**Kick-off: bottle-packing robot**

The builders of packing lines for drinks plants want one robot for every new line. They buy under a framework contract, 1,000 a year. We will supply a six-axis handling robot on its pedestal, with a gripper that lifts 18 full bottles into cases. The controller cabinet is supplied separately.

**Work**
- The flange carries 235 kg, gripper included, because buyers will later fit heavier tools. The load's centre lies up to 300 mm beyond the flange. In packing, the flange faces down.
- The wrist centre reaches 2.55 m from the vertical axis.
- Axes 1 to 6 run at 100, 90, 90, 170, 120 and 190°/s.
- Bottles hold 1.5 l and have PCO 1881 necks. They arrive in two rows of nine, 176 mm apart along the row and 136 mm between rows.
- Bottles go down within 3 mm of the cell's centre.
- No bottle may drop when air or current fails.

**Fit**
- Tool flange to ISO 9409-1-160.
- The robot's feet stand 500 mm above the floor, to suit existing conveyors.
- The part bolted to the floor covers at most 1.5 x 1.0 m. Robot, pedestal and gripper together weigh at most 2,500 kg.
- Supplies are 400 V motor power, 24 V and air at 6 bar.

**Hall and service**
- 5 to 40 °C and damp. Machines are wiped, not hosed.
- With the drives dead, a fitter must be able to free any single axis by hand.
- The robot must still know its position after six months without mains.
- The wrist must be exchangeable without rewiring the arm.

**Cost**
- Works cost is at most €40,000, without the cabinet. Tenders are decided on price once the ratings are met.

Processes and suppliers are open.

**Design reasoning**

## What 235 kg at 2.55 m asks

The payload weighs 235 x 9.81 = 2,305 N.

- **Shoulder:** it lies 320 mm ahead of axis 1, so the payload's lever is 2.23 m and its moment 5.1 kN m. The arm's own weight adds an estimated 6.3 kN m.
- **Wrist:** the flange is 200 mm from axis 5. With the load's centre 300 mm further out, a hand held level asks 2,305 x 0.5 = 1,150 N m of axes 4 and 5.
- **Bottles:** eighteen full ones weigh about 28 kg. With a gripper of about 60 kg that is under 100 kg, so the gripper need not be light.

The arm measures 1,075 mm from shoulder to elbow. The wrist centre lies 1,142.5 mm ahead of the elbow and 200 mm above it, which is 1,160 mm in a straight line. With axis 2 at its 85° limit, reach is 320 + 1,071 + 1,160 = 2,551 mm.

## Four choices that shape the machine

| Question | Option | At the brief's limits | Result |
|---|---|---|---|
| Weight on axis 2 | Drive alone | 11 kN m to hold, against 5.4 rated | Loses |
| | Counterweight 0.6 m behind the shoulder | 8 kN m needs 1,360 kg | Breaks the mass limit |
| | Spring balancer | About 40 kN on a 0.20 m lever takes off 8 kN m | Chosen |
| Drive of axis 5 | Motor at the elbow, shaft through the arm | Takes up the bore that the cables need | Loses |
| | Motor in the wrist | 14 kg x 9.81 x 0.86 m = 118 N m on axis 3 | Chosen |
| Pedestal | Concrete block under the top plate | 540 kg replace 105 kg of posts, rails and webs: 2,600 kg in all | Loses |
| | Four welded posts | 2,167 kg in all | Chosen |
| Bottle grip | Closed by air | Opens when air fails | Loses |
| | Closed by spring, opened by air | Holds when air or current fails | Chosen |

## Torque, axis by axis

| Axis | Need, N m | Motor x ratio, N m | Rated / peak at the axis, N m | Motor speed, rpm |
|---|---|---|---|---|
| 1 | 7,500 for a 0.7 s start (estimate) | 21 x 193.8 = 4,070 | 3,100 / 7,800 | 3,230 |
| 2 | about 3,300 at full reach; about 5,900 with axis 2 at 30° and the forearm level (3,900 payload + 4,100 arm - 2,100 balancer) | 32 x 242.7 = 7,770 | 5,400 / 13,500 | 3,640 |
| 3 | about 4,400, arm level, flange down | 23 x 270.2 = 6,210 | 4,000 / 10,000 | 4,050 |
| 4 | 1,150 | 12 x 119.6 = 1,435 | 1,330 / 3,000 | 3,390 |
| 5 | 1,150 | 12 x 130.7 = 1,570 | 1,330 / 2,400 | 2,610 |
| 6 | 265, to turn 16 kg m² up to speed in 0.2 s | 7 x 125.8 = 880 | 680 / 1,700 | 3,980 |

Losses and gearing set the rated values below the motors' own. Motor 3 may be at most 250 mm long, as the wrist's cables pass its end. Axes 1, 2, 3 and 6 use bought cycloidal reducers whose main bearings also form the joints. Axes 4 and 5 use our own three-stage spur trains.

The arm tube turns in two taper roller bearings 365 mm apart. The front one carries 2,305 x 1,216/365 = 7.7 kN from the payload.

## Stopping an arm that runs away

- **Axis 1:** a 50 mm pin hangs from the frame, 285 mm from the axis. Peak torque gives 7,800/0.285 = 27 kN on a lever of up to 122 mm, or about 275 MPa.
- **Axis 2:** a polyurethane bush sits on a 50 mm post, 278 mm from the axis. The post yields at about 175 kN, which limits the stopping moment to 49 kN m.
- With the balancer's pull and the arm's thrust, the feet may see an estimated 65 kN m. With the arm over a corner, one M24 then takes 65/0.8 = 81 kN, or 230 MPa.

Pin and post bend in a full-speed runaway and are replaced.

## Setting bottles down within 3 mm without ground teeth

Grinding the teeth would remove most of the wrist's play, but it adds an operation to every gear. The cost aim decides for hobbed and case-hardened teeth, thinned to leave 0.15 to 0.20 mm in each mesh. The last mesh of axis 5 gives 0.20/82.5 rad, or 8 arc minutes. All three give 11, and axis 4 has 7. At the bottle necks, 600 mm from axis 5, that is 1.9 mm and 1.2 mm from end to end.

## Eighteen necks on one beam

A 200 x 80 x 6 steel tube, 1,494 mm long, carries nine stations of two grippers. Each finger pair closes round neck and cap, with the neck ring in a 3 mm groove. The closing spring gives each jaw 280/2 x 0.020 x 0.85 = 2.4 N m. A full bottle is estimated to ask 1.1 at rated speed. At 6 bar a 32 mm piston pushes with 480 N and opens against the spring's 330 N.

## Pieces, materials and processes at 1,000 a year

| Family | Material | Process | What it asks of the shape |
|---|---|---|---|
| Base, frame, arms, wrist, balancer housing | Ductile iron | Sand casting, milling or turning | Draft, core openings, 3 mm of stock on machined faces |
| Gear and wrist covers, motor hood | Aluminium A356 | Gravity die casting | Draft, a flat joint face |
| Gears and gear shafts | 16MnCr5 | Hobbing, case hardening | Room for the hob; ground seats |
| Turning disc, stop pin, shoulder damper post | 42CrMo4 | Turning | Round forms |
| Connection box, hatch and base covers | DC01, 3 mm | Laser, folding | Few bends, pressed nuts or tapped holes |
| Pedestal | S235 | Sawing, cutting, welding | Top plate faced to 50 mm after welding |
| Gripper beam | S235 | Sawing, drilling | A stock tube |
| Gripper fingers, carriers | Aluminium 6063 | Sawn sections, machining | One section along the length |
| Flat gaskets | NBR, one of foam | Steel-rule die | Flat outlines |

Bought parts include motors with brakes and resolvers, reducers, bearings, seals, springs, grippers, valve, air unit and connectors.

## Cables through turning joints

The harness rises through a 108 mm bore in axis 1, loops past the shoulder and elbow, and enters the arm tube from behind. Axis 1 twists it 170° over 0.4 m, or 425° a metre. Power therefore runs in loose, fine-stranded cores under a braid. The wrist has its own harness, which plugs in behind a hand hole in the tube. The gripper's air hose and valve cable leave the bundle at the elbow and run outside the arm from there.

## Assembly and service

1. Weld the pedestal, then face and drill its top.
2. Join base, reducer 1 and frame, and bolt them down.
3. Add the lower arm, then the balancer, which is closed in a press.
4. Build the upper arm and wrist on benches, then fit them; motor 3 follows once the elbow is joined.
5. Draw in the harness, close the covers, fill with oil and set the zeros.
6. Fit the gripper as one unit.

Six buttons on the frame's hatch each release one brake from 24 V. The hatch faces forward, so the fitter stands where the arm comes down once axis 2 or 3 is freed. Before any robot is delivered, the buttons must move to a plug-in handset that is worked from outside the arm's reach. Its socket, a brake board to suit it and a cable that reaches beyond arm and tool have still to be worked out. A battery keeps the turn count: 1.6 Ah / 0.2 mA = 8,000 h, or eleven months.

## Check against the brief

| Target | Verdict |
|---|---|
| 235 kg, centre 300 mm beyond the flange | Wrist met: 1,150 N m, and about 30 for the hand's own weight, of 1,330. Axis 3 met as a hold at rest; axis 2 likewise ahead of the shoulder, but missed behind it (see below): ahead, they ask about 5,900 and 4,400, and each 1,150 more with the hand pointing ahead. That is 7,050/242.7 = 29 N m of motor 2's 32 and 5,550/270.2 = 21 of motor 3's 23, which leaves a tenth for the estimates; motors of 28 and 19 would fall short. Both axes stay below peak but pass the reducers' rated 5,400 and 4,000. That rating sets the reducers' life and not what they bear at rest; that life is to be checked for the heavier tools |
| 2.55 m reach | Met: 2,551 mm |
| Axis speeds | To be tested; motors must reach 4,050 rpm. Lifting 235 kg at full speed with the hand level asks up to 7,050 x 1.57 = 11.1 kW of motor 2, rated 5.5, likewise 8.7 of motor 3's 4.5 and 3.4 of motor 4's 3. Their overload curves must be shown to allow that for the length of a lift, or larger motors chosen |
| 18 bottles at the given pitches | Met: nine stations 176 mm apart, rows 136 mm apart |
| No drop without air or current | Spring-closed; grip in an emergency stop to be tested |
| Within 3 mm | Wrist gears use about 1.1 mm; the whole arm is to be tested |
| ISO 9409-1-160 flange | Met: eleven M12 and a 12 mm dowel hole on a 160 mm circle, 100 mm centring bore |
| Feet at 500 mm | Met: 12 + 60 + 378 + 50 = 500 mm |
| Floor area | Met: 1,290 x 900 mm of 1,500 x 1,000 |
| 2,500 kg | Met by estimate: 2,167 kg |
| 400 V, 24 V, 6 bar | Met: 400 V motors, 24 V brakes, and grippers that 6 bar opens with 480 N against 330 |
| 5 to 40 °C, damp | To be tested |
| Freeing one axis | **Missed**: while the 24 V supply is on, the buttons free any one axis, but from within the arm's reach; the handset is still to be designed |
| Six months without mains | Met by calculation: eleven |
| Wrist exchange | Met: twelve screws and two plugs, after unclipping the tool lines |
| €40,000 | Not costed; served by unground teeth, laser-cut sheet and the stock-tube beam. Bought units, castings and assembly must be priced before release |

Other trade-offs:
- The air unit and its hose stand about 350 mm beyond the floor plate, above the floor.
- The connection box holds 400 V wiring and is wiped with damp cloths, so it is closed on top where the air line enters: by a lip on its rear wall and by the base cover, which reaches back to the lip. They leave a notch of 20 x 22 mm for the 8 mm hose. The fitter fills notch and joint with sealing putty. Beside the base cover the box is still open: ahead of it, a gap of about 80 x 60 mm leads in under either end of the cover, and each front corner has a slot of 10 x 55 mm on top. Before release, a bent sheet at either end must close both.
- The posts' inner walls overhang the floor beams by 25 mm, so they have no weld there.
- Past about +270° of axis 6 the tool hoses bend too tightly, so the controller limits that axis to +260°.
- With axis 2 leaning back 45° and the forearm level behind, the balancer helps less, and 235 kg would ask about 8,550 N m of axis 2 (4,400 payload + 5,000 arm - 2,000 balancer + 1,150 for the hand pointing outward). Motor 2 can hold 7,770, so the brief's load is missed there. Either the buyers agree that the controller keeps such loads ahead of the shoulder, which they have yet to be asked, or axis 2 needs a stronger motor.
- Metal on metal, the screws of axis 5's last wheel would hold its rated torque by friction, but only an estimated 1,800 N m of the 2,400 at peak; the rest would put 600/0.014 = 43 kN on the one 10 mm dowel, which is too much. So a diamond-coated friction disc, 0.1 mm thick, lies between wheel and hand. It at least doubles the friction, to 3,600 N m.

Two changes required above are not in the model yet: it still has the brake buttons on the hatch and no handset, and it lacks the bent sheets at the ends of the base cover.

design.py (build123d, millimetres) builds the pieces and their assembly, and ends with product, the parts list, where each made piece names the folder of its shop programs. Part 1 of 6:

FILE: design.py
"""Six-axis handling robot, 235 kg at 2.55 m, on a welded pedestal, with a beam of eighteen bottle grippers.

Each link is drawn in its own frame with all axes at zero: x forward, y to the left, z up.
"""
import math
from functools import cache
from typing import NamedTuple

from build123d import *


# ---------------------------------------------------------------- kinds of sizes
class Facing(NamedTuple):
    """The way that a face looks. Places on it are (x, y), (y, z) or (x, z); its level is the third coordinate."""
    plane: Plane
    out: int
    sense: int = 1

    @property
    def normal(self):
        return self.plane.z_dir * self.sense * self.out

    def point(self, level, at=(0, 0)):
        return self.plane.from_local_coords((*at, self.sense * level))

    def seat(self, level, at=(0, 0), x_dir=None):
        return Location(Plane(self.point(level, at), x_dir or self.plane.x_dir, self.normal))

    def sketch(self, level):
        return self.plane.offset(self.sense * level)


TOP, BOTTOM = Facing(Plane.XY, 1), Facing(Plane.XY, -1)
FRONT, REAR = Facing(Plane.YZ, 1), Facing(Plane.YZ, -1)
LEFT, RIGHT = Facing(Plane.XZ, 1, -1), Facing(Plane.XZ, -1, -1)


class Holes(NamedTuple):
    """Like holes in one face. kind: through, blind, tap, tap through, ream or ream through. lead: metal above the level."""
    face: Facing
    level: float
    at: list
    d: float
    depth: float
    kind: str = "through"
    lead: float = 0


class Bore(NamedTuple):
    """A stepped bore: (diameter, depth) from the mouth inward. faced: the diameter that is cleared down to the level.

    mouth: width and angle of the lead-in, where a seal enters."""
    face: Facing
    level: float
    at: tuple
    steps: list
    faced: float = 0
    lead: float = 4
    mouth: tuple = ()


class Pad(NamedTuple):
    """A rectangle that is milled down to the level."""
    face: Facing
    level: float
    at: tuple
    size: tuple


class DowelSlot(NamedTuple):
    """A cover's seat for its second dowel: a slot that points at the first."""
    face: Facing
    level: float
    dowels: list
    d: float
    depth: float

    @property
    def ends(self):
        (x0, y0), (x1, y1) = self.dowels
        return circle(DOWEL_TRAVEL, 2, math.degrees(math.atan2(y1 - y0, x1 - x0)), (x1, y1))


class Mouth(NamedTuple):
    """The end of a bore by which an O-ring enters."""
    face: Facing
    level: float
    at: tuple
    d: float


class Groove(NamedTuple):
    """The seat of a gasket in a joint face, round an opening that is a belt of circles."""
    face: Facing
    level: float
    opening: list


class Turned(NamedTuple):
    """A round piece along z from start: (diameter, z where it ends), outside and inside. cones: (diameter, z) where a long lead-in starts."""
    start: float
    outer: list
    inner: list = []
    edge: float = 0.5
    cones: list = []


class Gear(NamedTuple):
    module: float
    teeth: int
    start: float
    end: float
    shift: float = 0
    pressure_angle: float = 20

    @property
    def tip(self):
        return self.module * (self.teeth + 2 + 2 * self.shift)

    @property
    def thinned(self):
        return BACKLASH[self.module] / 2


class Motor(NamedTuple):
    """A servo motor: flange on z = 0, shaft toward -z, sockets toward +x."""
    size: float
    length: float
    cap: float
    pcd: float
    screw: int
    pilot: float
    shaft: float
    shaft_length: float
    sockets: tuple
    kg: float


class Reducer(NamedTuple):
    """A cycloidal reducer: the case's seat on z = 0, the output face at z = reach. rings: (circle, count, thread)."""
    d: float
    flange: float
    pilot: float
    pilot_length: float
    body: float
    carrier: float
    reach: float
    back: float
    pcd: float
    count: int
    screw: int
    rings: list
    o_ring: tuple
    ratio: float
    kg: float


class Clip(NamedTuple):
    """A P-clip round a bundle of diameter d: the place of its screw, and the way from the bundle to the screw."""
    d: float
    face: Facing
    level: float
    at: tuple
    way: tuple


def polar(radius, angle, centre=(0, 0)):
    return centre[0] + radius * math.cos(math.radians(angle)), centre[1] + radius * math.sin(math.radians(angle))


def circle(pcd, count, start=0, centre=(0, 0)):
    return [polar(pcd / 2, start + 360 * k / count, centre) for k in range(count)]


def corners(wide, high, centre=(0, 0)):
    return [(centre[0] + a * wide / 2, centre[1] + b * high / 2) for a, b in ((1, 1), (-1, 1), (-1, -1), (1, -1))]


def grown(circles, by):
    return [(centre, radius + by) for centre, radius in circles]


def centres(a, b):
    return a.module * (a.teeth + b.teeth) / 2


def case_ring(reducer, centre=(0, 0)):
    return circle(reducer.pcd, reducer.count, 0, centre)


def carrier_ring(reducer, centre=(0, 0)):
    return [at for pcd, count, _ in reducer.rings for at in circle(pcd, count, 0, centre)]


def motor_ring(motor, centre=(0, 0)):
    return circle(motor.pcd, 4, 45, centre)


def resolver_pins(axis):
    """Two motors share a socket. Each has four pairs, which stand across the two rows, and a screen in the last column."""
    pairs = [("EXC_A" if axis < 4 else "EXC_B", "GND"), (f"SIN{axis}_P", f"SIN{axis}_N"), (f"COS{axis}_P", f"COS{axis}_N"),
             (f"PTC{axis}", f"PTC{axis + 1}" if axis < 6 else "GND")]
    second, columns = 1 - axis % 2, 2 * len(pairs) + 1
    pins = {len(pairs) * second + n + 1 + columns * row: net for n, pair in enumerate(pairs) for row, net in enumerate(pair)}
    return pins | {columns * (second + 1): "SCREEN"}


def zero_seat(face, level, at):
    """Each axis has one in either link. They lie in one plane, and take the two pins of the gauge, when it stands at zero"""
    return Holes(face, level, [at], 6, 8, "ream", 1)


def motor_bore(face, level, at, axis):
    return Bore(face, level, at, [(MOTOR[axis].pilot + MOTOR_PLAY, MOTOR_SPIGOT + 4)], mouth=O_RING_LEAD)


def clip_hole(clip, depth=12, kind="tap"):
    return Holes(clip.face, clip.level, [clip.at], 6, depth, kind)


# ---------------------------------------------------------------- axes
SHOULDER = (320, 780)  # axis 2, ahead of axis 1 and above the feet
LOWER_ARM = 1075
ELBOW_OFFSET = 200
UPPER_ARM = 1142.5
FLANGE_REACH = 200
POSE = {1: 75, 2: 21, 3: -23, 4: 0, 5: 90, 6: -13}
RANGE = {1: (-170, 170), 2: (-65, 85), 3: (-180, 70), 4: (-300, 300), 5: (-120, 120), 6: (-360, 260)}  # past 270 degrees of axis 6 the tool's hoses bend too tightly
SPEED = {1: 100, 2: 90, 3: 90, 4: 170, 5: 120, 6: 190}
TORQUE = {1: (3100, 7800), 2: (5400, 13500), 3: (4000, 10000), 4: (1330, 3000), 5: (1330, 2400), 6: (680, 1700)}  # rated, peak; N m

# ---------------------------------------------------------------- shop sizes
STOCK = 3  # on cast faces that are machined
LEAD_IN, REAMING, DRILL_POINT = 0.8, 0.075, 118
O_RING_LEAD, REDUCER_LEAD = (1.2, 30), (2.5, 30)  # width, and angle to the bore
SEAL_LEAD, CONE_ANGLE = {90: 85, 100: 94.5, 110: 104.5, 120: 114.5, 160: 153}, 25  # DIN 3760: where the cone before a seal's land starts
CUTTER_R = 10
PLATE_EDGE = 0.5  # chamfer on the cut rims of thick plates
PILOT_PLAY = 0.15  # on made spigots
UNDERSIZE, REDUCER_PLAY, MOTOR_PLAY = 0.04, 0.16, 0.02  # bought spigots are h7, so their seats are bored wider
CASE_PLAY = 0.02  # H7 for a reducer's case, which centres it on the motor's pinion
DOWEL_TRAVEL = 1  # by which a dowel's slot is longer than wide
BALL_PRESS, BALL_SLIDE = 0.012, 0.016  # K7 for the ring round which the load swings, g6 for the one on which it stands still
PRESS = 0.03  # bearing rings, which lie against a shoulder, and motor pinions
SHRINK = {24: 0.05, 28: 0.06, 36: 0.08, 40: 0.09, 110: 0.1}  # the fit carries the peak torque, the key clocks the wheel
# As hobbed, axis 4 has 7 arc minutes of play and axis 5 has 11, of which the growth takes back a quarter to a half
BACKLASH = {1: 0.15, 1.5: 0.15, 2: 0.19, 2.5: 0.19, 3: 0.2}  # of a mesh, by its module; half comes off each gear
GASKET, GASKET_SHEET = 1, 1.2  # squeezed, and as cut
# Covers that carry bearings lie metal to metal, and their gaskets in a groove.
GASKET_GROOVE, GROOVE_GASKET, GROOVE_OFFSET = (4, 1.7), (3, 2), 3.5  # width and depth; width and thickness; from the opening
SEAL_GRIP, SEAL_LIP = 0.3, 0.8  # DIN 3760: oversize in the bore, undersize on the shaft
G_HALF, G_QUARTER, G_EIGHTH = 20.955, 13.157, 9.728  # ISO 228 pipe threads
PITCH = {3: 0.5, 4: 0.7, 5: 0.8, 6: 1, 8: 1.25, 10: 1.5, 12: 1.75, 16: 2, 20: 2.5, 24: 3, 27: 2, 48: 2, G_HALF: 1.814, G_QUARTER: 1.337, G_EIGHTH: 0.907}
CLEAR = {3: 3.4, 4: 4.5, 5: 5.5, 6: 6.6, 8: 9, 10: 11, 12: 13.5, 16: 17.5, 20: 22, 24: 25}
SOCKET_HEAD = {3: (5.5, 2.5), 4: (7, 3), 5: (8.5, 4), 6: (10, 5), 8: (13, 6), 10: (16, 8), 12: (18, 10), 16: (24, 14), 20: (30, 17)}  # ISO 4762
CLINCH = {4: (5.4, 7.9, 2), 5: (6.4, 8.7, 2), 6: (8.7, 11, 4)}  # self-clinching nuts: hole, body, height
WASHER = {6: (6.4, 18, 1.6), 8: (8.4, 13, 1.5), 12: (13, 19, 1.5), 16: (17, 25, 3), 24: (25, 44, 4)}
PLUG = {G_HALF: (14, 26, 4, 10), G_QUARTER: (12, 18, 3, 6), G_EIGHTH: (8, 14, 3, 5)}  # DIN 908: length, collar, its height, key
LARGE, MEDIUM, SMALL, FINE = 24, 16, 12, 9  # bores of the P-clips
CLIP_BAND, CLIP_WIDTH, CLIP_REACH = 3, 16, 13

# ---------------------------------------------------------------- bought drive units
MOTOR = {
    1: Motor(180, 240, 40, 215, 12, 95, 32, 107, (180, 140), 24),
    2: Motor(180, 297, 45, 215, 12, 95, 32, 60, (230, 190), 29),
    3: Motor(150, 250, 40, 175, 10, 95, 28, 60, (110, 70), 20),
    4: Motor(140, 275, 75, 165, 10, 95, 24, 48, (245, 215), 15),
    5: Motor(140, 225, 25, 165, 10, 95, 24, 24, (90, 60), 14),  # the type of axis 4 under a flat cap
    6: Motor(100, 175, 25, 115, 8, 80, 19, 26, (68, 52), 6.5),
}
MOTOR_FLANGE, MOTOR_SPIGOT, SOCKET_HEIGHT, FLAT_SOCKET_HEIGHT = 16, 10, 12, 2
MOTOR_O_RING = {95: (89.5, 3), 80: (74.5, 3)}
# The O-rings are stretched by about 2 % and so stay in their grooves on the way in.
REDUCER = {
    1: Reducer(440, 40, 380, 25, 70, 340, 95, 45, 410, 24, 12, [(270, 16, 16)], (365, 3.55), 34.615, 85),
    2: Reducer(430, 40, 356, 20, 70, 310, 85, 45, 400, 32, 12, [(230, 20, 16)], (345, 3.55), 242.73, 70),
    3: Reducer(350, 40, 288, 20, 52, 250, 72, 33, 320, 24, 12, [(215, 21, 12), (165, 12, 12)], (276, 3.53), 270.176, 42),
    6: Reducer(188, 22, 153, 16, 42, 125, 52, 20, 170, 18, 8, [(76, 12, 10)], (147, 2), 125.8, 9),
}
REDUCER_FRAME = {1: 320, 2: 550, 3: 410, 6: 70}
# taper roller bearing 30204 of the gear shafts
TAPER_BORE = 20  # bore
TAPER_OD = 47  # outside diameter
TAPER_T = 15.25  # width in all, back to back
TAPER_B = 14  # width of the inner ring
TAPER_CW = 12  # width of the outer ring
TAPER_RI = 1  # inner ring: corner radius at the back, smallest
TAPER_RO = 1.0  # outer ring: corner radius at the back, smallest
TAPER_ROLLER = 6.3  # roller diameter, middle
TAPER_N = 14  # rollers
TAPER_ANGLE = 13.134  # outer raceway from the axis
TAPER_LEAN = 11.067  # roller axis from the shaft's axis
TAPER_APEX = -77.809  # height where the cones meet
TAPER_S = 87.262  # from there to the roller's middle
# bore, outside, width
SHAFT_BEARING = (TAPER_BORE, TAPER_OD, TAPER_T)
TUBE_BEARING_FRONT = (140, 190, 32)  # 32928
TUBE_BEARING_REAR = (120, 165, 29)  # 32924
TILT_BEARING = (90, 125, 23)  # 32918
TRUNNION_BEARING = (50, 90, 20)  # 6210
EYE_BEARING = (45, 85, 23)  # 22209
AXIS_1_SEAL = (120, 150, 12)
TUBE_SEAL_FRONT = (160, 190, 15)
TUBE_SEAL_REAR = (100, 125, 12)
TILT_SEAL, JOURNAL_SEAL = (90, 110, 8), (110, 130, 8)
EYE_SEAL, EYE_SHOULDER_SEAL = (55, 85, 8), (55, 72, 8)
ROD_BUSH, ROD_WIPER = (60, 70, 40), (60, 70, 7)
LOCK_NUT = (120, 155, 26)  # KMFE 24
SHIM = 0.5  # DIN 988, picked between 0.1 and 1 to set the preload of the taper roller bearings
SHAFT_SHIM, TILT_SHIM = (37, 46.9, SHIM), (90.1, 110, SHIM)
KEY = {24: (8, 7, 4, 3.3), 28: (8, 7, 4, 3.3), 36: (10, 8, 5, 3.3), 40: (12, 8, 5, 3.3), 110: (28, 16, 10, 6.4)}  # DIN 6885: width, height, depth in shaft and hub

# ---------------------------------------------------------------- pedestal
PEDESTAL_HEIGHT = 500
FLOOR_PLATE = (1290, 900, 12)
FLOOR_BEAM = (1290, 220, 60)
FLOOR_BEAM_Y = (FLOOR_PLATE[1] - FLOOR_BEAM[1]) / 2
ANCHOR_D, ANCHORS = 24, corners(1190, 110)
TOP_PLATE, TOP_PLATE_RAW = (790, 820, 50), 55  # faced after welding
POST, POST_WALL, POST_SPAN = 180, 8, 590
POST_FOOT = FLOOR_PLATE[2] + FLOOR_BEAM[2]
POST_LENGTH = PEDESTAL_HEIGHT - TOP_PLATE[2] - POST_FOOT
RAIL, RAIL_WALL, RAIL_LENGTH, RAIL_HEIGHTS = 100, 5, POST_SPAN - POST, (175, 400)
RAIL_Y = -(POST_SPAN + POST - RAIL) / 2 + 20
WEB, WEB_OFFSET = 8, 350
VENT = 8  # lets the welding gas out
POST_HOLES = [Holes(LEFT, POST / 2, [(0, 60)], VENT, POST_WALL)]
RAIL_HOLES = [Holes(LEFT, RAIL / 2, [(0, RAIL_LENGTH / 2)], VENT, RAIL_WALL)]
FOOT_BOLTS = circle(800, 4, 45)
# The first pin enters a hole in the base, and the second a slot that points at the first
GUIDE_PINS, GUIDE_D, GUIDE_DEPTH, GUIDE_SLOT = [(-350, 283), (350, -283)], 20, 28, 28
GUIDE_ANGLE = math.degrees(math.atan2(*GUIDE_PINS[1][::-1]))
GUIDE_SHANK = 16  # pressed into the plate up to the shoulder
GUIDE_PIN = Turned(-22, [(GUIDE_SHANK + 0.04, 0), (GUIDE_D - 0.08, 25)], [], 0.5, [(14, 25)])
TOP_PLATE_HOLES = [Holes(TOP, 0, FOOT_BOLTS, 24, TOP_PLATE[2], "tap through"), Holes(TOP, 0, GUIDE_PINS, GUIDE_SHANK, 3 - GUIDE_PIN.start, "ream")]

# ---------------------------------------------------------------- base
BASE_TOP, BASE_WALL, BASE_RIM = 135, 16, 5
BASE_ROWS = [(BASE_RIM, 810, 700, 70), (BASE_TOP, 780, 660, 60)]  # z, length, width, corner
FOOT_ROWS = [(-STOCK, 200, 190, 40), (45, 196, 184, 40), (110, 140, 70, 25)]
FOOT_PLACES = corners(616, 566)
FOOT_SEAT, FOOT_POCKET = 60, 36
NECK_TOP, NECK_SEAT, NECK_UNDER = 205, 190, 155
NECK_PROFILE = [(0, 125), (262, 125), (226, 160), (216, NECK_TOP + STOCK), (0, NECK_TOP + STOCK)]
NECK_ROOM = [(0, 100), (205, 100), (185, NECK_UNDER - STOCK), (56, NECK_UNDER - STOCK), (56, 240), (0, 240)]
FORK_POCKET, FORK_POCKET_X = (170, 140), 115
CABLE_ARCH = (300, 236)
BASE_RIB, RIB_ARCH = (20, 78), (272, 40)  # thickness, lower edge; where it turns down on to the foot, and on what radius
RIB_END = (365, 30)  # inside the bolt's boss, and inside the foot
STOP_LUG_ROWS, STOP_FOOT_ROWS = [(125, 84, 48), (235, 76, 42)], [(125, 124, 116), (202, 108, 52)]
STOP_RADIUS, STOP_LUG_X, STOP_FOOT_X = 285, -266, -254
BOX_FRONT, BOX_REAR, BOX_WIDTH, BOX_BOTTOM, BOX_TOP = -420, -690, 580, 6, 194
BOX_PAD, BOX_SCREW_Y, WALL_SCREW_Y = (60, 70), 244, 268
BOX_SCREW_Z = (30, 56)
LIFTING_EYES, LIFTING_BOSS = corners(696, 530), (23, 155)  # radius, face
COVER_POSTS, COVER_POST = [(-366, 120), (-366, -120)], (12, BOX_TOP)  # carry the front of the base's cover
BASE_BOSSES = [(LIFTING_EYES, *LIFTING_BOSS), (COVER_POSTS, *COVER_POST)]
BASE_CLIP = Clip(LARGE, BOTTOM, BASE_TOP - BASE_WALL, (-345, 29), (0, 1, 0))
CABLE_TUBE_END = 281
CABLE_TUBE = Turned(0, [(160, 6), (AXIS_1_SEAL[0] - PILOT_PLAY, CABLE_TUBE_END)], [(108, CABLE_TUBE_END)], 1.5, [(SEAL_LEAD[AXIS_1_SEAL[0]], CABLE_TUBE_END)])
CABLE_TUBE_O_RING, CABLE_TUBE_GROOVE_Z, NECK_O_RING = (115, 3), 22, (230, 3.5)  # keep the oil of axis 1 out of the base
SQUEEZED, GROOVE_WIDTH = 0.8, 1.3  # depth and width of an O-ring's groove, in cords
CABLE_TUBE_GROOVE = (AXIS_1_SEAL[0] - 2 * SQUEEZED * CABLE_TUBE_O_RING[1], CABLE_TUBE_GROOVE_Z, GROOVE_WIDTH * CABLE_TUBE_O_RING[1])
NECK_GROOVE = (NECK_O_RING[0] + 2 * NECK_O_RING[1], NECK_TOP - NECK_SEAT + SQUEEZED * NECK_O_RING[1])
CABLE_TUBE_SCREWS = circle(142, 4, 45)
CABLE_TUBE_HOLES = [Holes(BOTTOM, 0, CABLE_TUBE_SCREWS, CLEAR[6], 6)]
# The oil of axis 1 runs down beside the cable tube, under the carrier to a well, and out at the front of the neck
DRAIN_WELL, DRAIN_1_Z, DRAIN_1_FACE = (102, 26), 172, 230
DRAIN_1_BOSS = [(125, 60, 44, 8), (188, 56, 40, 8)]
DRAIN_1 = Holes(FRONT, DRAIN_1_FACE, [(DRAIN_WELL[1], DRAIN_1_Z)], G_QUARTER, 12, "tap", 2)
DRAIN_1_WAY = DRAIN_1._replace(d=11, depth=DRAIN_1_FACE - DRAIN_WELL[0], kind="through")
DRAIN_PLUG = {G_QUARTER: (10, 7), G_HALF: (10, 10)}  # DIN 906: length, key
BASE_ZERO = [zero_seat(REAR, -304, (0, 220))]
BASE_BORES = [Bore(TOP, NECK_TOP, (0, 0), [(REDUCER[1].carrier + REDUCER_PLAY, NECK_TOP - NECK_SEAT), NECK_GROOVE, (AXIS_1_SEAL[0], 54)], 444),
              Bore(BOTTOM, NECK_UNDER, (0, 0), [(AXIS_1_SEAL[0], 6)], 310, mouth=O_RING_LEAD), Bore(TOP, DRAIN_1_Z - 7, DRAIN_WELL, [], 18, NECK_SEAT - DRAIN_1_Z + 7),
              Bore(BOTTOM, 0, GUIDE_PINS[0], [(GUIDE_D, GUIDE_DEPTH)]), *[Bore(TOP, FOOT_SEAT, at, [], 56) for at in FOOT_BOLTS],
              *[Bore(TOP, face, at, [], 2 * radius + 6) for places, radius, face in BASE_BOSSES for at in places]]
BASE_PADS = [Pad(BOTTOM, 0, at, (206, 196)) for at in FOOT_PLACES]
BOX_SCREWS = [(side * BOX_SCREW_Y, z) for side in (1, -1) for z in BOX_SCREW_Z]
BASE_HOLES = [Holes(TOP, NECK_SEAT, carrier_ring(REDUCER[1]), CLEAR[16], NECK_SEAT - NECK_UNDER),
              Holes(BOTTOM, 0, FOOT_BOLTS, CLEAR[24], FOOT_SEAT),
              Holes(TOP, LIFTING_BOSS[1], LIFTING_EYES, 16, LIFTING_BOSS[1] - BASE_TOP + BASE_WALL, "tap through"), Holes(TOP, BOX_TOP, COVER_POSTS, 8, 16, "tap"),
              Holes(BOTTOM, NECK_UNDER, CABLE_TUBE_SCREWS, 6, 13, "tap"),
              Holes(REAR, BOX_FRONT, BOX_SCREWS, 8, 16, "tap"),
              DRAIN_1_WAY, DRAIN_1, clip_hole(BASE_CLIP, BASE_WALL, "tap through")]
TOOLING = 7  # holes by which castings are screwed to the machine's table
BASE_TOOLING = [Holes(TOP, BASE_TOP, corners(260, 560), TOOLING, BASE_WALL)]

# ---------------------------------------------------------------- connection box and air unit
SHEET, SHEET_BEND = 3, 4
BOX_SIDE = (BOX_FRONT - BOX_REAR - SHEET, BOX_TOP - BOX_BOTTOM)
BOX_MIDDLE = (BOX_TOP + BOX_BOTTOM) / 2
BOX_LONG_FLANGE, BOX_REAR_FLANGE, BOX_FRONT_FLANGE, BOX_RELIEF = 80, 36, 60, 10
BOX_FLOOR_LENGTH = 255
BLANK_PLATE, SOCKET_PLATE, PLATE_Z = (180, 150), (124, 150), 112
BLANK_PLATE_Y, SOCKET_PLATE_Y, PLATE_LAP = (168, -30), -196, 9
WALL_SCREWS = corners(2 * WALL_SCREW_Y, 2 * (BOX_MIDDLE - BOX_SCREW_Z[0]), (0, BOX_MIDDLE))
POWER_SOCKET_AT, POWER_SOCKET, POWER_CUTOUT, POWER_SCREWS = (-14, 0), (43, 113, 28), (35, 86), (32, 103)  # heavy-duty size 16 B
SIGNAL_SOCKET_AT, SIGNAL_SOCKET_D = (28, -40), 20
EARTH_AT = (-560, -120)
BASE_COVER = (-594, -335, 470, 52)  # rear edge, front, width, drop
BASE_COVER_SCREWS = corners(134, 444, (-513, 0))
BOX_LIP = (95, 0.5)  # of the rear wall, over the top: length, play above the sides
HOSE_NOTCH = ((-587, -83), 30, 20)  # in the cover's rear edge, for the air hose; filled with sealing putty, which is not listed
AIR_UNIT_AT, AIR_UNIT_PITCH = (-735, 65, -42), 86
AIR_BODY, AIR_BOWL, AIR_KNOB, AIR_GAUGE = (60, 60, 48), (54, 116), (34, 48), (46, 22)
KNOB_RING, GAUGE_BEZEL = (44, 10), (3, 2)  # diameter and height; width and height
GUARD_SLOT, GUARD_ROWS, GUARD_SLOTS, GUARD_LATCH = (26, 7), (36, 76), 8, (10, 28)  # windows and latch of the bowls' guards
AIR_ELBOW = (46, 34, 18)  # reach, drop, diameter
AIR_SCREWS = [(47, 22), (83, 22)]
BOWL_PORTS = Holes(BOTTOM, -AIR_BODY[2] / 2, [(0, side * AIR_UNIT_PITCH / 2) for side in (1, -1)], 48, 12, "tap through")
GAUGE_PORT = Holes(REAR, -AIR_BODY[0] / 2, [(AIR_UNIT_PITCH / 2 - 10, -4)], G_EIGHTH, 11, "tap through")
ELBOW_PORTS = [Holes(face, side * (AIR_UNIT_PITCH + AIR_BODY[1]) / 2, [(0, 0)], G_QUARTER, 14, "tap through") for face, side in ((LEFT, 1), (RIGHT, -1))]

# ---------------------------------------------------------------- frame
FRAME_SEAT, DECK = NECK_SEAT + REDUCER[1].reach, 425
TURNTABLE = [(0, FRAME_SEAT - STOCK), (240, FRAME_SEAT - STOCK), (247, 345), (265, 348), (265, 398), (228, DECK), (0, DECK)]
GEAR_ROOM_1 = [(0, 250), (186, 250), (186, 335), (228, 335), (228, 398), (64, 398), (64, 460), (0, 460)]
CENTRE_GEAR, PINION_1 = Gear(2.5, 140, 347, 375), Gear(2.5, 25, -107, -75)
CENTRE_GEAR_BLANK = Turned(FRAME_SEAT - 4.9, [(159.94, FRAME_SEAT + 10.03), (171.94, FRAME_SEAT + 19.97), (159.94, CENTRE_GEAR.start), (CENTRE_GEAR.tip, CENTRE_GEAR.end)], [(AXIS_1_SEAL[0] + 6, CENTRE_GEAR.end)])
MOTOR_1_ANGLE, MOTOR_1_SEAT = 135, 452
MOTOR_1_AT = polar(centres(CENTRE_GEAR, PINION_1), MOTOR_1_ANGLE)
MOTOR_LOBE = (208, 34, 342)  # size, corner, underside
LOBE_ROOM, LOBE_ROOM_Z = (168, 168, 30), (360, 418)
HATCH_AT, HATCH_LEAN = (430, 472), 30
HATCH = Facing(Plane((HATCH_AT[0], 0, HATCH_AT[1]), (0, 1, 0), (math.cos(math.radians(HATCH_LEAN)), 0, -math.sin(math.radians(HATCH_LEAN)))), 1)
COLUMN_REAR, COLUMN_HALF, COLUMN_STEP, COLUMN_EDGE, FRAME_WALL = 100, 130, (-54, 540), 20, 16
COLUMN = [(COLUMN_REAR, 328), (262, 328), polar(-85, 90 - HATCH_LEAN, HATCH_AT), polar(100, 90 - HATCH_LEAN, HATCH_AT), (484, 622), (COLUMN_REAR, 622)]
COLUMN_ROOM = [(116, 344), (258, 344), (376, 410), (464, 563), (466, 606), (116, 606)]
DISC_SEAT, MOTOR_2_SEAT = -60, 103
SHOULDER_DISC = [(0, DISC_SEAT - STOCK), (238, DISC_SEAT - STOCK), (236, 52), (186, 84), (178, 98), (0, 98)]
GEAR_ROOM_2 = [(0, -100), (174, -100), (174, -22), (214, -22), (214, 40), (160, 76), (43, 76), (43, 140), (0, 140)]
SHOULDER_WEB = [(76, 590), (58, 800), (85, 850), (320, 800), (515, 680), (462, 590)]
SHOULDER_WEB_Y = (-50, 46)
SHOULDER_WEB_ROOM = [(120, 560), (120, 610), (92, 610), (84, 700), (200, 700), (200, 560)]
EDGE_RIB, EDGE_RIB_Y = [(70, 612), (54, 800), (68, 870), (134, 918), (140, 880), (70, 800), (86, 612)], (26, 58)  # along the web's rear edge
DAMPER_2_RADIUS, DAMPER = 278, (50, 70, 44)  # bore, outside, length
DAMPER_SWEEP = math.degrees(math.asin(DAMPER[1] / 2 / DAMPER_2_RADIUS)) + 0.5  # it meets its lugs half a degree beyond the range
SHOULDER_STOPS = [(90 - RANGE[2][1] - DAMPER_SWEEP, -1), (90 - RANGE[2][0] + DAMPER_SWEEP, 1)]  # angle of the face from ahead; side of the buttress
SHOULDER_STOP, SHOULDER_STOP_Y = [(220, 0), (290, 0), (290, 26), (196, 114)], (DISC_SEAT + 2, DISC_SEAT + 42)  # 140 MPa under 175 kN
GUSSET, GUSSET_Y = [(125, 410), (125, 562), (88, 562), (-25, 440), (-25, 410)], (110, 128)
PLUG_ARCH, PLUG_ARCH_Y = [((-20, 412), 19), ((-20, 374), 21)], (205, 269)  # boss over the oil plug of axis 1
DRESS_HOLES = [Holes(LEFT, COLUMN_HALF, [(205, 430), (285, 430)], 8, 10, "tap"), Holes(LEFT, SHOULDER_WEB_Y[1], [(92, 680)], 8, 10, "tap")]  # for the user's hoses
LIFTING_SLOT = ((295, 505), 170, 30, 7)
CABLE_WINDOW = ((30, 482), 110, 76)
GLAND_PLATE, GLAND_AT, GROMMET = (142, 92), (23, 492), (17, 44, 52)  # grommet: bore, groove, outside
GLAND_GASKET, GLAND_GASKET_SHEET = 2, 3  # closed-cell sponge, which follows the cast face: squeezed, and as cut
GLAND_FACE = COLUMN_REAR - GLAND_GASKET - SHEET
GLAND_SCREWS = [(CABLE_WINDOW[0][0] + side * 63, CABLE_WINDOW[0][1]) for side in (-1, 1)]
HATCH_OPENING, HATCH_COVER = (168, 104), (210, 144)
HATCH_SCREWS = [*corners(190, 100), *corners(80, 128)]
HATCH_LAND = (218, 152, 26)  # a cast rim under the whole gasket, milled flat: width, height, corner
BALANCER_PIVOT, BALANCER_Y = (-370, 645), -215
EAR_SEAT, EAR_INNER, EAR_THICK, EAR_R, EAR_FOOT = 472, 179, 58, 62, (-365, -245)
EAR_Y = [BALANCER_Y + side * (EAR_INNER + EAR_THICK / 2) for side in (1, -1)]
EAR_SCREW_X, EAR_DOWEL_X, EAR_SCREW_SEATS = (-332, -272), -302, (400, 422)
# The balancer's pull twists the shelf, which therefore keeps its depth out to the right ear
SHELF_ROWS = [(40, -332, -200, 350, 424), (-215, -336, -90, 350, 420), (-440, -358, -230, 368, 440)]  # y, x from and to, z from and to
EAR_PAD_UNDER = (356, 362)
EAR_PAD_CORE = (88, 28, 12)  # under the left pad, where the screws go in
# The stop pin bears the drive's peak torque with 270 MPa. In a runaway it yields at 13.5 kN m, takes 5.4 kJ in 23 of the 50 degrees
# that it can bend before it passes the lug, and is then replaced. Its screw enters on the side that bending leaves unstressed.
STOP_BOSS, STOP_PIN_TIP = (46, 330, 424), 208  # radius, face, top
STOP_SOCKET, STOP_SCREW_Z, STOP_SCREW = (50, 80), 344, (25, 5.5, 4)  # diameter and depth; the screw's length, and its dog
STOP_PIN = Turned(STOP_PIN_TIP, [(STOP_SOCKET[0] - PILOT_PLAY, STOP_BOSS[1] + STOP_SOCKET[1])], [], 1.5)
STOP_PIN_HOLES = [Holes(FRONT, STOP_SOCKET[0] / 2, [(0, STOP_SCREW_Z)], 6, STOP_SCREW[2], "blind")]
AXIS_1_CLIP = Clip(LARGE, REAR, COLUMN_REAR, (-85, 471), (0, 0, -1))
MOTOR_CLIP = Clip(MEDIUM, REAR, COLUMN_REAR, (90, 567), (0, 0, -1))
LOOP_PLATE = [(55, -150), (135, -150), (150, -370), (75, -370)]
LOOP_PLATE_T, LOOP_PLATE_SCREWS = 6, [(75, -185), (115, -165)]
LOOP_CLIP = Clip(LARGE, TOP, DECK + LOOP_PLATE_T, (96, -350), (-1, 0, 0))
FRAME_PLUGS = [Holes(LEFT, 237, [(-27, 324)], G_HALF, 56, "tap through"), Holes(TOP, DECK - 1, [(-150, -20)], G_HALF, 28, "tap through"),
               Holes(LEFT, 97, [polar(148, 92, SHOULDER)], G_HALF, 26, "tap through")]
DATUM_CAP = Holes(LEFT, 38, [(-286, 398)], G_HALF, 17, "tap")  # seat of the calibration gauge
DRAIN_2, DRAIN_2_BOSS = Holes(FRONT, 488, [(10, 577)], G_HALF, 14, "tap"), 19  # from the lowest point of the oil room of axis 2
DRAIN_2_WAY = DRAIN_2._replace(d=18, depth=150, kind="through")
FRAME_ZERO = [zero_seat(REAR, -243, (0, 310)), zero_seat(FRONT, SHOULDER[0] + 237, (-42, SHOULDER[1] + 15))]
FRAME_BORES = [Bore(BOTTOM, FRAME_SEAT, (0, 0), [(REDUCER[1].pilot + CASE_PLAY, 28)], 488, mouth=REDUCER_LEAD),
               Bore(BOTTOM, 400, (0, 0), [(AXIS_1_SEAL[1], AXIS_1_SEAL[2])], 170, mouth=O_RING_LEAD),
               Bore(BOTTOM, STOP_BOSS[1], (STOP_RADIUS, 0), [STOP_SOCKET], 72),
               *[Bore(BOTTOM, seat, (x, y), [], 34, seat - 345) for x in EAR_SCREW_X for y, seat in zip(EAR_Y, EAR_SCREW_SEATS)],
               motor_bore(TOP, MOTOR_1_SEAT, MOTOR_1_AT, 1),
               Bore(RIGHT, DISC_SEAT, SHOULDER, [(REDUCER[2].pilot + CASE_PLAY, 24)], 478, 12, REDUCER_LEAD),
               motor_bore(LEFT, MOTOR_2_SEAT, SHOULDER, 2),
               *[Bore(plug.face, plug.level, plug.at[0], [], 30, 12) for plug in (*FRAME_PLUGS, DATUM_CAP)]]
FRAME_PADS = [Pad(TOP, MOTOR_1_SEAT, MOTOR_1_AT, (214, 214)), Pad(LEFT, MOTOR_2_SEAT, SHOULDER, (194, 194)),
              Pad(HATCH, 0, (0, 0), (HATCH_LAND[0] + 2 * STOCK, HATCH_LAND[1] + 2 * STOCK)),
              *[Pad(TOP, EAR_SEAT, (sum(EAR_FOOT) / 2, y), (130, 72)) for y in EAR_Y]]
EAR_SCREWS = [(x, y) for y in EAR_Y for x in EAR_SCREW_X]
FRAME_HOLES = [Holes(BOTTOM, FRAME_SEAT, case_ring(REDUCER[1]), 12, 23, "tap"),
               Holes(FRONT, STOP_RADIUS + STOP_BOSS[0], [(0, STOP_SCREW_Z)], 8, STOP_BOSS[0] - STOP_SOCKET[0] / 2 + 1, "tap through"),
               Holes(TOP, MOTOR_1_SEAT, motor_ring(MOTOR[1], MOTOR_1_AT), 12, 23, "tap"),
               Holes(TOP, EAR_SEAT, EAR_SCREWS, CLEAR[20], EAR_SEAT - EAR_SCREW_SEATS[0]),
               Holes(TOP, EAR_SEAT, [(EAR_DOWEL_X, y) for y in EAR_Y], 12, 15, "ream"),
               Holes(RIGHT, DISC_SEAT, case_ring(REDUCER[2], SHOULDER), 12, 23, "tap"),
               Holes(LEFT, MOTOR_2_SEAT, motor_ring(MOTOR[2], SHOULDER), 12, 17, "tap"),
               Holes(HATCH, 0, HATCH_SCREWS, 6, 10, "tap"), Holes(REAR, COLUMN_REAR, GLAND_SCREWS, 5, 10, "tap"),
               Holes(TOP, DECK, LOOP_PLATE_SCREWS, 8, 16, "tap"),
               clip_hole(AXIS_1_CLIP, 18, "tap through"), clip_hole(MOTOR_CLIP, 18, "tap through"), *FRAME_PLUGS, DATUM_CAP, DRAIN_2_WAY, DRAIN_2, *DRESS_HOLES]
FRAME_TOOLING = [Holes(TOP, 412, [(20, 254), (20, -254)], TOOLING, 70), Holes(TOP, 424, [(-300, -215)], TOOLING, 76)]

# ---------------------------------------------------------------- electronics behind the hatch
HATCH_GASKET, HATCH_GASKET_SHEET = 2, 2.5  # squeezed, and as cut
BOARD_T = 1.6
BRAKE_BOARD, BRAKE_BOARD_V, BRAKE_BOARD_GAP = (150, 46), 11, 12
BRAKE_BOARD_SCREWS = corners(140, 36)
BUTTONS = [(-50 + 20 * k, 11) for k in range(6)]
BUTTON = (12, 8, 7, BRAKE_BOARD_GAP + SHEET)  # body, its height, cap, height in all; the caps end under a membrane, which the guard clamps
BUTTON_GUARD, BUTTON_SLOT = (164, 40), (116, 16)
GUARD_SCREWS = [(-74, 0), (74, 0), *corners(50, 28)]
MEASURING_BOARD, MEASURING_BOARD_X, MEASURING_BOARD_GAP = (100, 140), -115, 8
MEASURING_BOARD_SCREWS = corners(90, 130)
TRAY_T, TRAY_BEND, TRAY_WIDTH, TRAY_SHELF, TRAY_LEG, TRAY_V = 3, 4, 144, 170, 27, -45
TRAY_SCREWS = [(-55, -27), (55, -27)]
BRAKE_PINS = {axis: f"BRAKE{axis}" for axis in MOTOR} | {7: "RELEASE", 8: "+24V"} | dict.fromkeys(range(9, 17), "0V")
SERIAL_PINS = {1: "SUPPLY", 5: "GND", 2: "TX_P", 6: "TX_N", 3: "RX_P", 7: "RX_N", 4: "SCREEN"}
RESOLVER_SOCKETS = {"J2": (1, 2), "J3": (3, 4), "J5": (5, 6)}
BATTERY, BATTERY_X, BATTERY_SCREW_SPAN = (36, 56, 17), -42, 68

# ---------------------------------------------------------------- lower arm
ELBOW = (0, LOWER_ARM)
ARM_PARTING, ARM_FAR, ARM_WALL, ARM_DRAFT = -240, -335, 12, 2
ARM_ROWS = [(0, -200, 205, -139), (125, -168, 213, -139), (250, -126, 217, -140), (365, -113, 217, -150), (490, -119, 213, -170),
            (640, -139, 201, -183), (800, -161, 181, -184), (940, -167, 166, -184), (1075, -158, 158, -184)]  # z, rear, front, left face
ARM_BEVEL, ARM_EDGE = 45, 20
HUB_R, HUB_FACE, HUB_WEB, HUB_RECESS = 220, -135, -170, 198
HEAD_R, HEAD_FACE, HEAD_WEB, HEAD_RECESS = 165, -180, -215, 143
HUB_SEAT = DISC_SEAT - REDUCER[2].reach
HOUSING_SEAT = -118
HEAD_SEAT = HOUSING_SEAT - REDUCER[3].reach
ARM_RIM = ARM_FAR - 4
ARM_THROAT = (110, 76, -268)  # cable way out of each recess
ARM_WINDOW = ((57, 500), 60, 86)
EYE_AT, EYE_EAR_R, EYE_SLOT, EYE_EAR_FACE = (-215, -10), 52, (-253, -177), -280
EYE_SLOT_R, EYE_SECTOR, EYE_SPACER_SEAT = 157, (138, 254), -180
# The bush stops a slow arm, and the post bears the drive's peak torque with 400 MPa. At full speed and load the post yields at 12.4 kN m,
# which limits the blow to 175 kN, takes the arm's 3.8 kJ in 18 degrees of bend and 7 of axis 2, and is then replaced.
DAMPER_SEAT, DAMPER_SCREW, DAMPER_WASHER = (DAMPER[0], 78), (20, 220), (21, 60, 4)
DAMPER_POST = Turned(-DAMPER_SEAT[1], [(DAMPER_SEAT[0] - 0.08, 63), (56, 69), (DAMPER[0], 69 + DAMPER[2])], [], 1)
DAMPER_2_PAD, DAMPER_2_BOSS, DAMPER_2_RIB = 100, (47, 104), 18  # side; radius and depth inside the arm; ribs to the walls and the hub
PAD_HOLE = Holes(LEFT, HUB_FACE, [(0, DAMPER_2_RADIUS + 37)], 8, 12, "tap")
ELBOW_DAMPER_SEAT, ELBOW_DAMPER_SCREW = (50, 12), (20, 150)
SPIGOT_RELIEF = 0.5  # the post bears on its foot alone
ELBOW_DAMPER_POST = Turned(SPIGOT_RELIEF - ELBOW_DAMPER_SEAT[1], [(ELBOW_DAMPER_SEAT[0] - UNDERSIZE, 0), (80, 12), (60, 60), (40, 104)], [], 1)
ELBOW_DAMPER, ELBOW_DAMPER_WASHER = (40, 60, 44), (21, 44, 8)  # bore, outside, length
BRACKET = (46, 43, 200, 6, 8)  # width, foot, leg, thickness, bend
BRACKET_SCREWS, BRACKET_CLIP_Z = [(-11, 34), (11, 34)], 188
BRACKET_AT = (14, LARGE / 2 + CLIP_BAND)  # puts the bundle on the joint's axis
ARM_BRACKET_SCREWS = [(x + BRACKET_AT[0], y + BRACKET_AT[1]) for x, y in BRACKET_SCREWS]
WINDOW_HOLES = [Holes(LEFT, level, corners(152, 144, ARM_WINDOW[0])[k:k + 2], 10, 18, "tap through") for k, level in ((0, -179), (2, -161))]
LOWER_ARM_ZERO = [zero_seat(FRONT, 216, (-152, 15)), zero_seat(FRONT, 163, (-197, LOWER_ARM))]
LOWER_ARM_BORES = [Bore(LEFT, HUB_FACE, (0, 0), [(REDUCER[2].carrier + REDUCER_PLAY, HUB_FACE - HUB_SEAT)], 446),
                   Bore(LEFT, HEAD_FACE, ELBOW, [(REDUCER[3].carrier + REDUCER_PLAY, HEAD_FACE - HEAD_SEAT)], 336),
                   Bore(LEFT, HUB_FACE, (0, DAMPER_2_RADIUS), [DAMPER_SEAT], 138),
                   *[Bore(LEFT, holes.level, at, [], 22, 8) for holes in WINDOW_HOLES for at in holes.at],
                   Bore(RIGHT, HUB_WEB, (0, 0), [], 256), Bore(RIGHT, HEAD_WEB, ELBOW, [], 240),
                   Bore(RIGHT, EYE_EAR_FACE, EYE_AT, [(EYE_SEAL[0], EYE_SPACER_SEAT - EYE_EAR_FACE), (EYE_BEARING[0], 116)], 70)]
LOWER_ARM_HOLES = [Holes(LEFT, HUB_SEAT, carrier_ring(REDUCER[2]), CLEAR[16], HUB_SEAT - HUB_WEB),
                   Holes(LEFT, HEAD_SEAT, carrier_ring(REDUCER[3], ELBOW), CLEAR[12], HEAD_SEAT - HEAD_WEB),
                   Holes(LEFT, HUB_SEAT, ARM_BRACKET_SCREWS, 6, HUB_SEAT - HUB_WEB, "tap through"),
                   Holes(LEFT, HEAD_SEAT, [(x, LOWER_ARM + z) for x, z in ARM_BRACKET_SCREWS], 6, HEAD_SEAT - HEAD_WEB, "tap through"),
                   Holes(LEFT, HUB_FACE - DAMPER_SEAT[1], [(0, DAMPER_2_RADIUS)], DAMPER_SCREW[0], DAMPER_2_BOSS[1] - DAMPER_SEAT[1], "tap through"),
                   Holes(LEFT, HUB_FACE, [EYE_AT], 16, 30, "tap through"), PAD_HOLE, *WINDOW_HOLES]
LOWER_ARM_TOOLING = [Holes(LEFT, -141, [(72, 303)], TOOLING, 22), Holes(RIGHT, ARM_FAR, [(72, 303)], TOOLING, 14, lead=1),
                     Holes(LEFT, -182, [(-60, 880), (60, 880)], TOOLING, 18), Holes(RIGHT, ARM_FAR, [(-60, 880), (60, 880)], TOOLING, 14, lead=1)]
ELBOW_LUGS = ([(-52, 845), (-118, 915)], 44, 36, 8)
ELBOW_BEAD = (258, -98, 42, 18, -186, 6)  # an arc under the elbow: radius, first angle, sweep, width, foot, height

# ---------------------------------------------------------------- balancer: x runs from the trunnions to the eye
BARREL_R, BARREL_BORE_R, BARREL_REAR, SPRING_SEAT, BARREL_NOSE = 162.5, 150.5, -150, 342, 402
BARREL = [(0, BARREL_REAR - STOCK), (173, BARREL_REAR - STOCK), (173, -92), (BARREL_R, -80), (BARREL_R, 358), (100, 366), (92, BARREL_NOSE + STOCK), (0, BARREL_NOSE + STOCK)]
BARREL_ROOM = [(0, -230), (BARREL_BORE_R, -230), (BARREL_BORE_R, SPRING_SEAT), (72, SPRING_SEAT), (66, 372), (46, 372), (46, 470), (0, 470)]
TRUNNION = [(0, 150), (56, 150), (52, 174), (32, 174), (31, 184), (29, 184), (28, 203), (0, 203)]  # as cast
TRUNNION_D, TRUNNION_SHOULDER, TRUNNION_END = TRUNNION_BEARING[0] - BALL_SLIDE, 181, 200
BARREL_LUGS = [((-128, 184), 19), ((100, 170), 19)]  # lifting lugs
LUG_THICK = 30
COLLAR_FLUTE = (22, 187, 36)  # between the screws of the rear plate: radius, distance from the axis, length
REAR_PLATE = (346, 12)
REAR_PLATE_SCREWS = circle(324, 12, 15)
GUIDE_SCREWS = circle(126, 6, 30)
BALANCER_BORES = [Bore(FRONT, BARREL_NOSE, (0, 0), [(100, 32)], 194), Bore(REAR, BARREL_REAR, (0, 0), [], 352)]
BALANCER_HOLES = [Holes(REAR, BARREL_REAR, REAR_PLATE_SCREWS, 10, 22, "tap"), Holes(FRONT, BARREL_NOSE, GUIDE_SCREWS, 8, 19, "tap"),
                  Holes(LEFT, LUG_THICK / 2, [(x, z + 5) for (x, z), _ in BARREL_LUGS], TOOLING, LUG_THICK + 1, lead=1)]
BALANCER_VENTS = Holes(FRONT, 366, circle(214, 3, 30), TOOLING, 25, lead=1)  # let the air out in front of the piston
ROD_GUIDE = Turned(-187, [(84, -30), (100 - PILOT_PLAY, 0), (150, 14)], [(70, -147), (64, -66), (70, 14)], 1)
ROD_GUIDE_HOLES = [Holes(TOP, 14, GUIDE_SCREWS, CLEAR[8], 14)]
EYE_BALL, EYE_WIDTH, EYE_NECK, EYE_STUD = 56, 44, (58, 95), (27, 38)
EYE_RELIEF = (23, 5)
ROD_LENGTH = 498
ROD = Turned(0, [(ROD_BUSH[0], ROD_LENGTH)], [], 1.5)
PISTON_SCREWS = circle(36, 4, 45)
ROD_HOLES = [Holes(BOTTOM, 0, PISTON_SCREWS, 12, 24, "tap"), Holes(TOP, ROD_LENGTH, [(0, 0)], EYE_STUD[0], 42, "tap")]
PISTON = Turned(-35, [(296, -10), (180, 15)], [(70, -20), (0, 0), (ROD_BUSH[0] + PILOT_PLAY, 15)], 1)
PISTON_HOLES = [Holes(TOP, 0, PISTON_SCREWS, CLEAR[12], 20)]
# The springs pull with 4 kN when the arm is upright and 41 kN at full reach, where they take 8400 N m off axis 2.
# Their shear stress is 750 MPa at full reach, 860 on the inside of the coil, and swings by 390 between upright and 50 degrees.
# For that they come from a spring maker: hot-coiled from ground bar, preset and shot-peened.
SPRING = {"outer": (294, 28, 4, 488), "inner": (230, 23, 5.25, 480)}  # outside, wire, active coils, free length
DEAD_COILS = 0.75  # at each end
EYE_BORES = [Bore(RIGHT, -EYE_WIDTH / 2, (0, 0), [(EYE_SHOULDER_SEAL[1], (EYE_WIDTH - EYE_BEARING[2]) / 2 + 1)]),  # the bearing's shoulder
             Bore(LEFT, EYE_WIDTH / 2, (0, 0), [(EYE_BEARING[1] - PRESS, (EYE_WIDTH + EYE_BEARING[2]) / 2)])]

EYE_SHAFT = Turned(0, [(EYE_SEAL[0] - UNDERSIZE, 53.5), (EYE_BEARING[0], 114)], [(28, 65), (CLEAR[16], 114)], 1)
EYE_SPACER = Turned(0, [(EYE_SEAL[0] - UNDERSIZE, 23.5)], [(EYE_BEARING[0] + 0.1, 23.5)])

# ---------------------------------------------------------------- arm housing and axis 4; gears along x
TUBE_AXIS = (0, ELBOW_OFFSET)
WHEEL_4C, PINION_4C = Gear(3, 90, -190, -150), Gear(3, 17, -192, -148)
WHEEL_4B, PINION_4B = Gear(2, 80, -139, -115), Gear(2, 17, -141, -112)
WHEEL_4A, PINION_4A = Gear(1.5, 96, -112, -92), Gear(1.5, 20, -51, -29)
TRAIN_4_ANGLES = (35, -23, -106)
SHAFT_4B_AT = polar(centres(WHEEL_4C, PINION_4C), TRAIN_4_ANGLES[0], TUBE_AXIS)
SHAFT_4A_AT = polar(centres(WHEEL_4B, PINION_4B), TRAIN_4_ANGLES[1], SHAFT_4B_AT)
MOTOR_4_AT = polar(centres(WHEEL_4A, PINION_4A), TRAIN_4_ANGLES[2], SHAFT_4A_AT)
SHAFT_4_SHOULDERS = (-196, -89)
JOURNAL, JOURNAL_D, CUP_SEAT = 14, TAPER_BORE + PRESS, TAPER_OD - PRESS
SHAFT_4A = Turned(-196 - JOURNAL, [(JOURNAL_D, -196), (27, PINION_4B.start), (PINION_4B.tip, PINION_4B.end), (28 + SHRINK[28], -89), (JOURNAL_D, -89 + JOURNAL)])
SHAFT_4B = Turned(-196 - JOURNAL, [(JOURNAL_D, -196), (27, PINION_4C.start), (PINION_4C.tip, PINION_4C.end), (42, WHEEL_4B.start), (36 + SHRINK[36], WHEEL_4B.end), (27, -89), (JOURNAL_D, -89 + JOURNAL)])
CASE_FRONT, CASE_STEP, CASE_RIM, CASE_FLOOR, COVER_REAR = -65, -134, -165, -86, -225
MOTOR_4_SEAT, MOTOR_3_SEAT, HOUSING_NOSE = -62, 110, 330
CASE_CORNER = (262, 128)
CASE_OUTLINE = [(TUBE_AXIS, 165), (CASE_CORNER, 44), (SHAFT_4A_AT, 98), (SHAFT_4B_AT, 107)]
CASE_BODY = [(TUBE_AXIS, 104), (CASE_CORNER, 36), (SHAFT_4A_AT, 90), (SHAFT_4B_AT, 99)]
CASE_RIM_WIDTH, CASE_WALL = 21, 13
CASE_SCREWS = [*[polar(155, angle, TUBE_AXIS) for angle in (118, 150, 182, 212, 246, 278)], (150, 70), polar(34, -50, CASE_CORNER),
               polar(91.5, -22, SHAFT_4A_AT), polar(88, 30, SHAFT_4A_AT), *[polar(97, angle, SHAFT_4B_AT) for angle in (62, 104)]]
CASE_DOWELS = [polar(155, 166, TUBE_AXIS), polar(88, 4, SHAFT_4A_AT)]
HOUSING_BARREL = [(0, -140), (108, -140), (108, -40), (102, -20), (102, 235), (114, 255), (114, HOUSING_NOSE + STOCK), (0, HOUSING_NOSE + STOCK)]
TUBE_ROOM = [(0, -150), (76, -150), (76, -45), (88, -30), (88, 240), (86, 250), (86, 380), (0, 380)]
ELBOW_DRUM = [(0, HOUSING_SEAT - STOCK), (194, HOUSING_SEAT - STOCK), (194, -84), (186, -78), (186, 26), (110, 52), (72, 60), (72, 100), (0, 100)]
GEAR_ROOM_3 = [(0, -160), (140, -160), (140, -80), (43, -80), (43, 150), (0, 150)]
DRUM_ROOM = (170, -130, 95, -82, 14)  # radius, rear, top, right, left
DAMPER_3_AT, HOUSING_BRACKET_AT = (197, 137), (291, 131)
DAMPER_PAD, DAMPER_3_BOSS = [(DAMPER_3_AT, 41), ((291, 158), 32)], (20, -62)  # radius and face inside the barrel
CASE_LUG = (polar(100, 72, SHAFT_4A_AT), 26, 30)
DRUM_BOSSES = [polar(186, angle) for angle in (-28, -128)]
UNDER_CLIP = Clip(LARGE, BOTTOM, 82, (276, 0), (-1, 0, 0))
TOP_CLIP = Clip(SMALL, TOP, 322, (150, 0), (-1, 0, 0))
CASE_CLIP = Clip(MEDIUM, LEFT, 296, (-148, 62), (0, 0, 1))
HOUSING_PLUGS = Holes(LEFT, 36, [polar(140, -28), polar(140, -128)], G_HALF, 24, "tap through")
HOUSING_BORES = [Bore(RIGHT, HOUSING_SEAT, (0, 0), [(REDUCER[3].pilot + CASE_PLAY, 23)], 356, 52, REDUCER_LEAD),
                 Bore(RIGHT, HOUSING_SEAT, DAMPER_3_AT, [ELBOW_DAMPER_SEAT]),
                 motor_bore(LEFT, MOTOR_3_SEAT, (0, 0), 3),
                 *[Bore(LEFT, HOUSING_PLUGS.level, at, [], 30, 14) for at in HOUSING_PLUGS.at],
                 Bore(FRONT, HOUSING_NOSE, TUBE_AXIS, [(TUBE_BEARING_FRONT[1] - PRESS, 54)], 234, mouth=O_RING_LEAD),
                 motor_bore(FRONT, MOTOR_4_SEAT, MOTOR_4_AT, 4),
                 Bore(REAR, CASE_FLOOR + 2, TUBE_AXIS, [(TUBE_BEARING_REAR[1] - PRESS, 25)], 174),
                 *[Bore(REAR, CASE_FLOOR + 2, at, [(CUP_SEAT, 10.25), (38, 13)], 56) for at in (SHAFT_4A_AT, SHAFT_4B_AT)]]
HOUSING_PADS = [Pad(LEFT, MOTOR_3_SEAT, (0, 0), (146, 146)), Pad(FRONT, MOTOR_4_SEAT, MOTOR_4_AT, (134, 138)), Pad(RIGHT, HOUSING_SEAT, (242, 144), (176, 102))]
HOUSING_ZERO = [zero_seat(FRONT, 194, (-102, 0)), zero_seat(TOP, ELBOW_OFFSET + 114, (318, 0))]
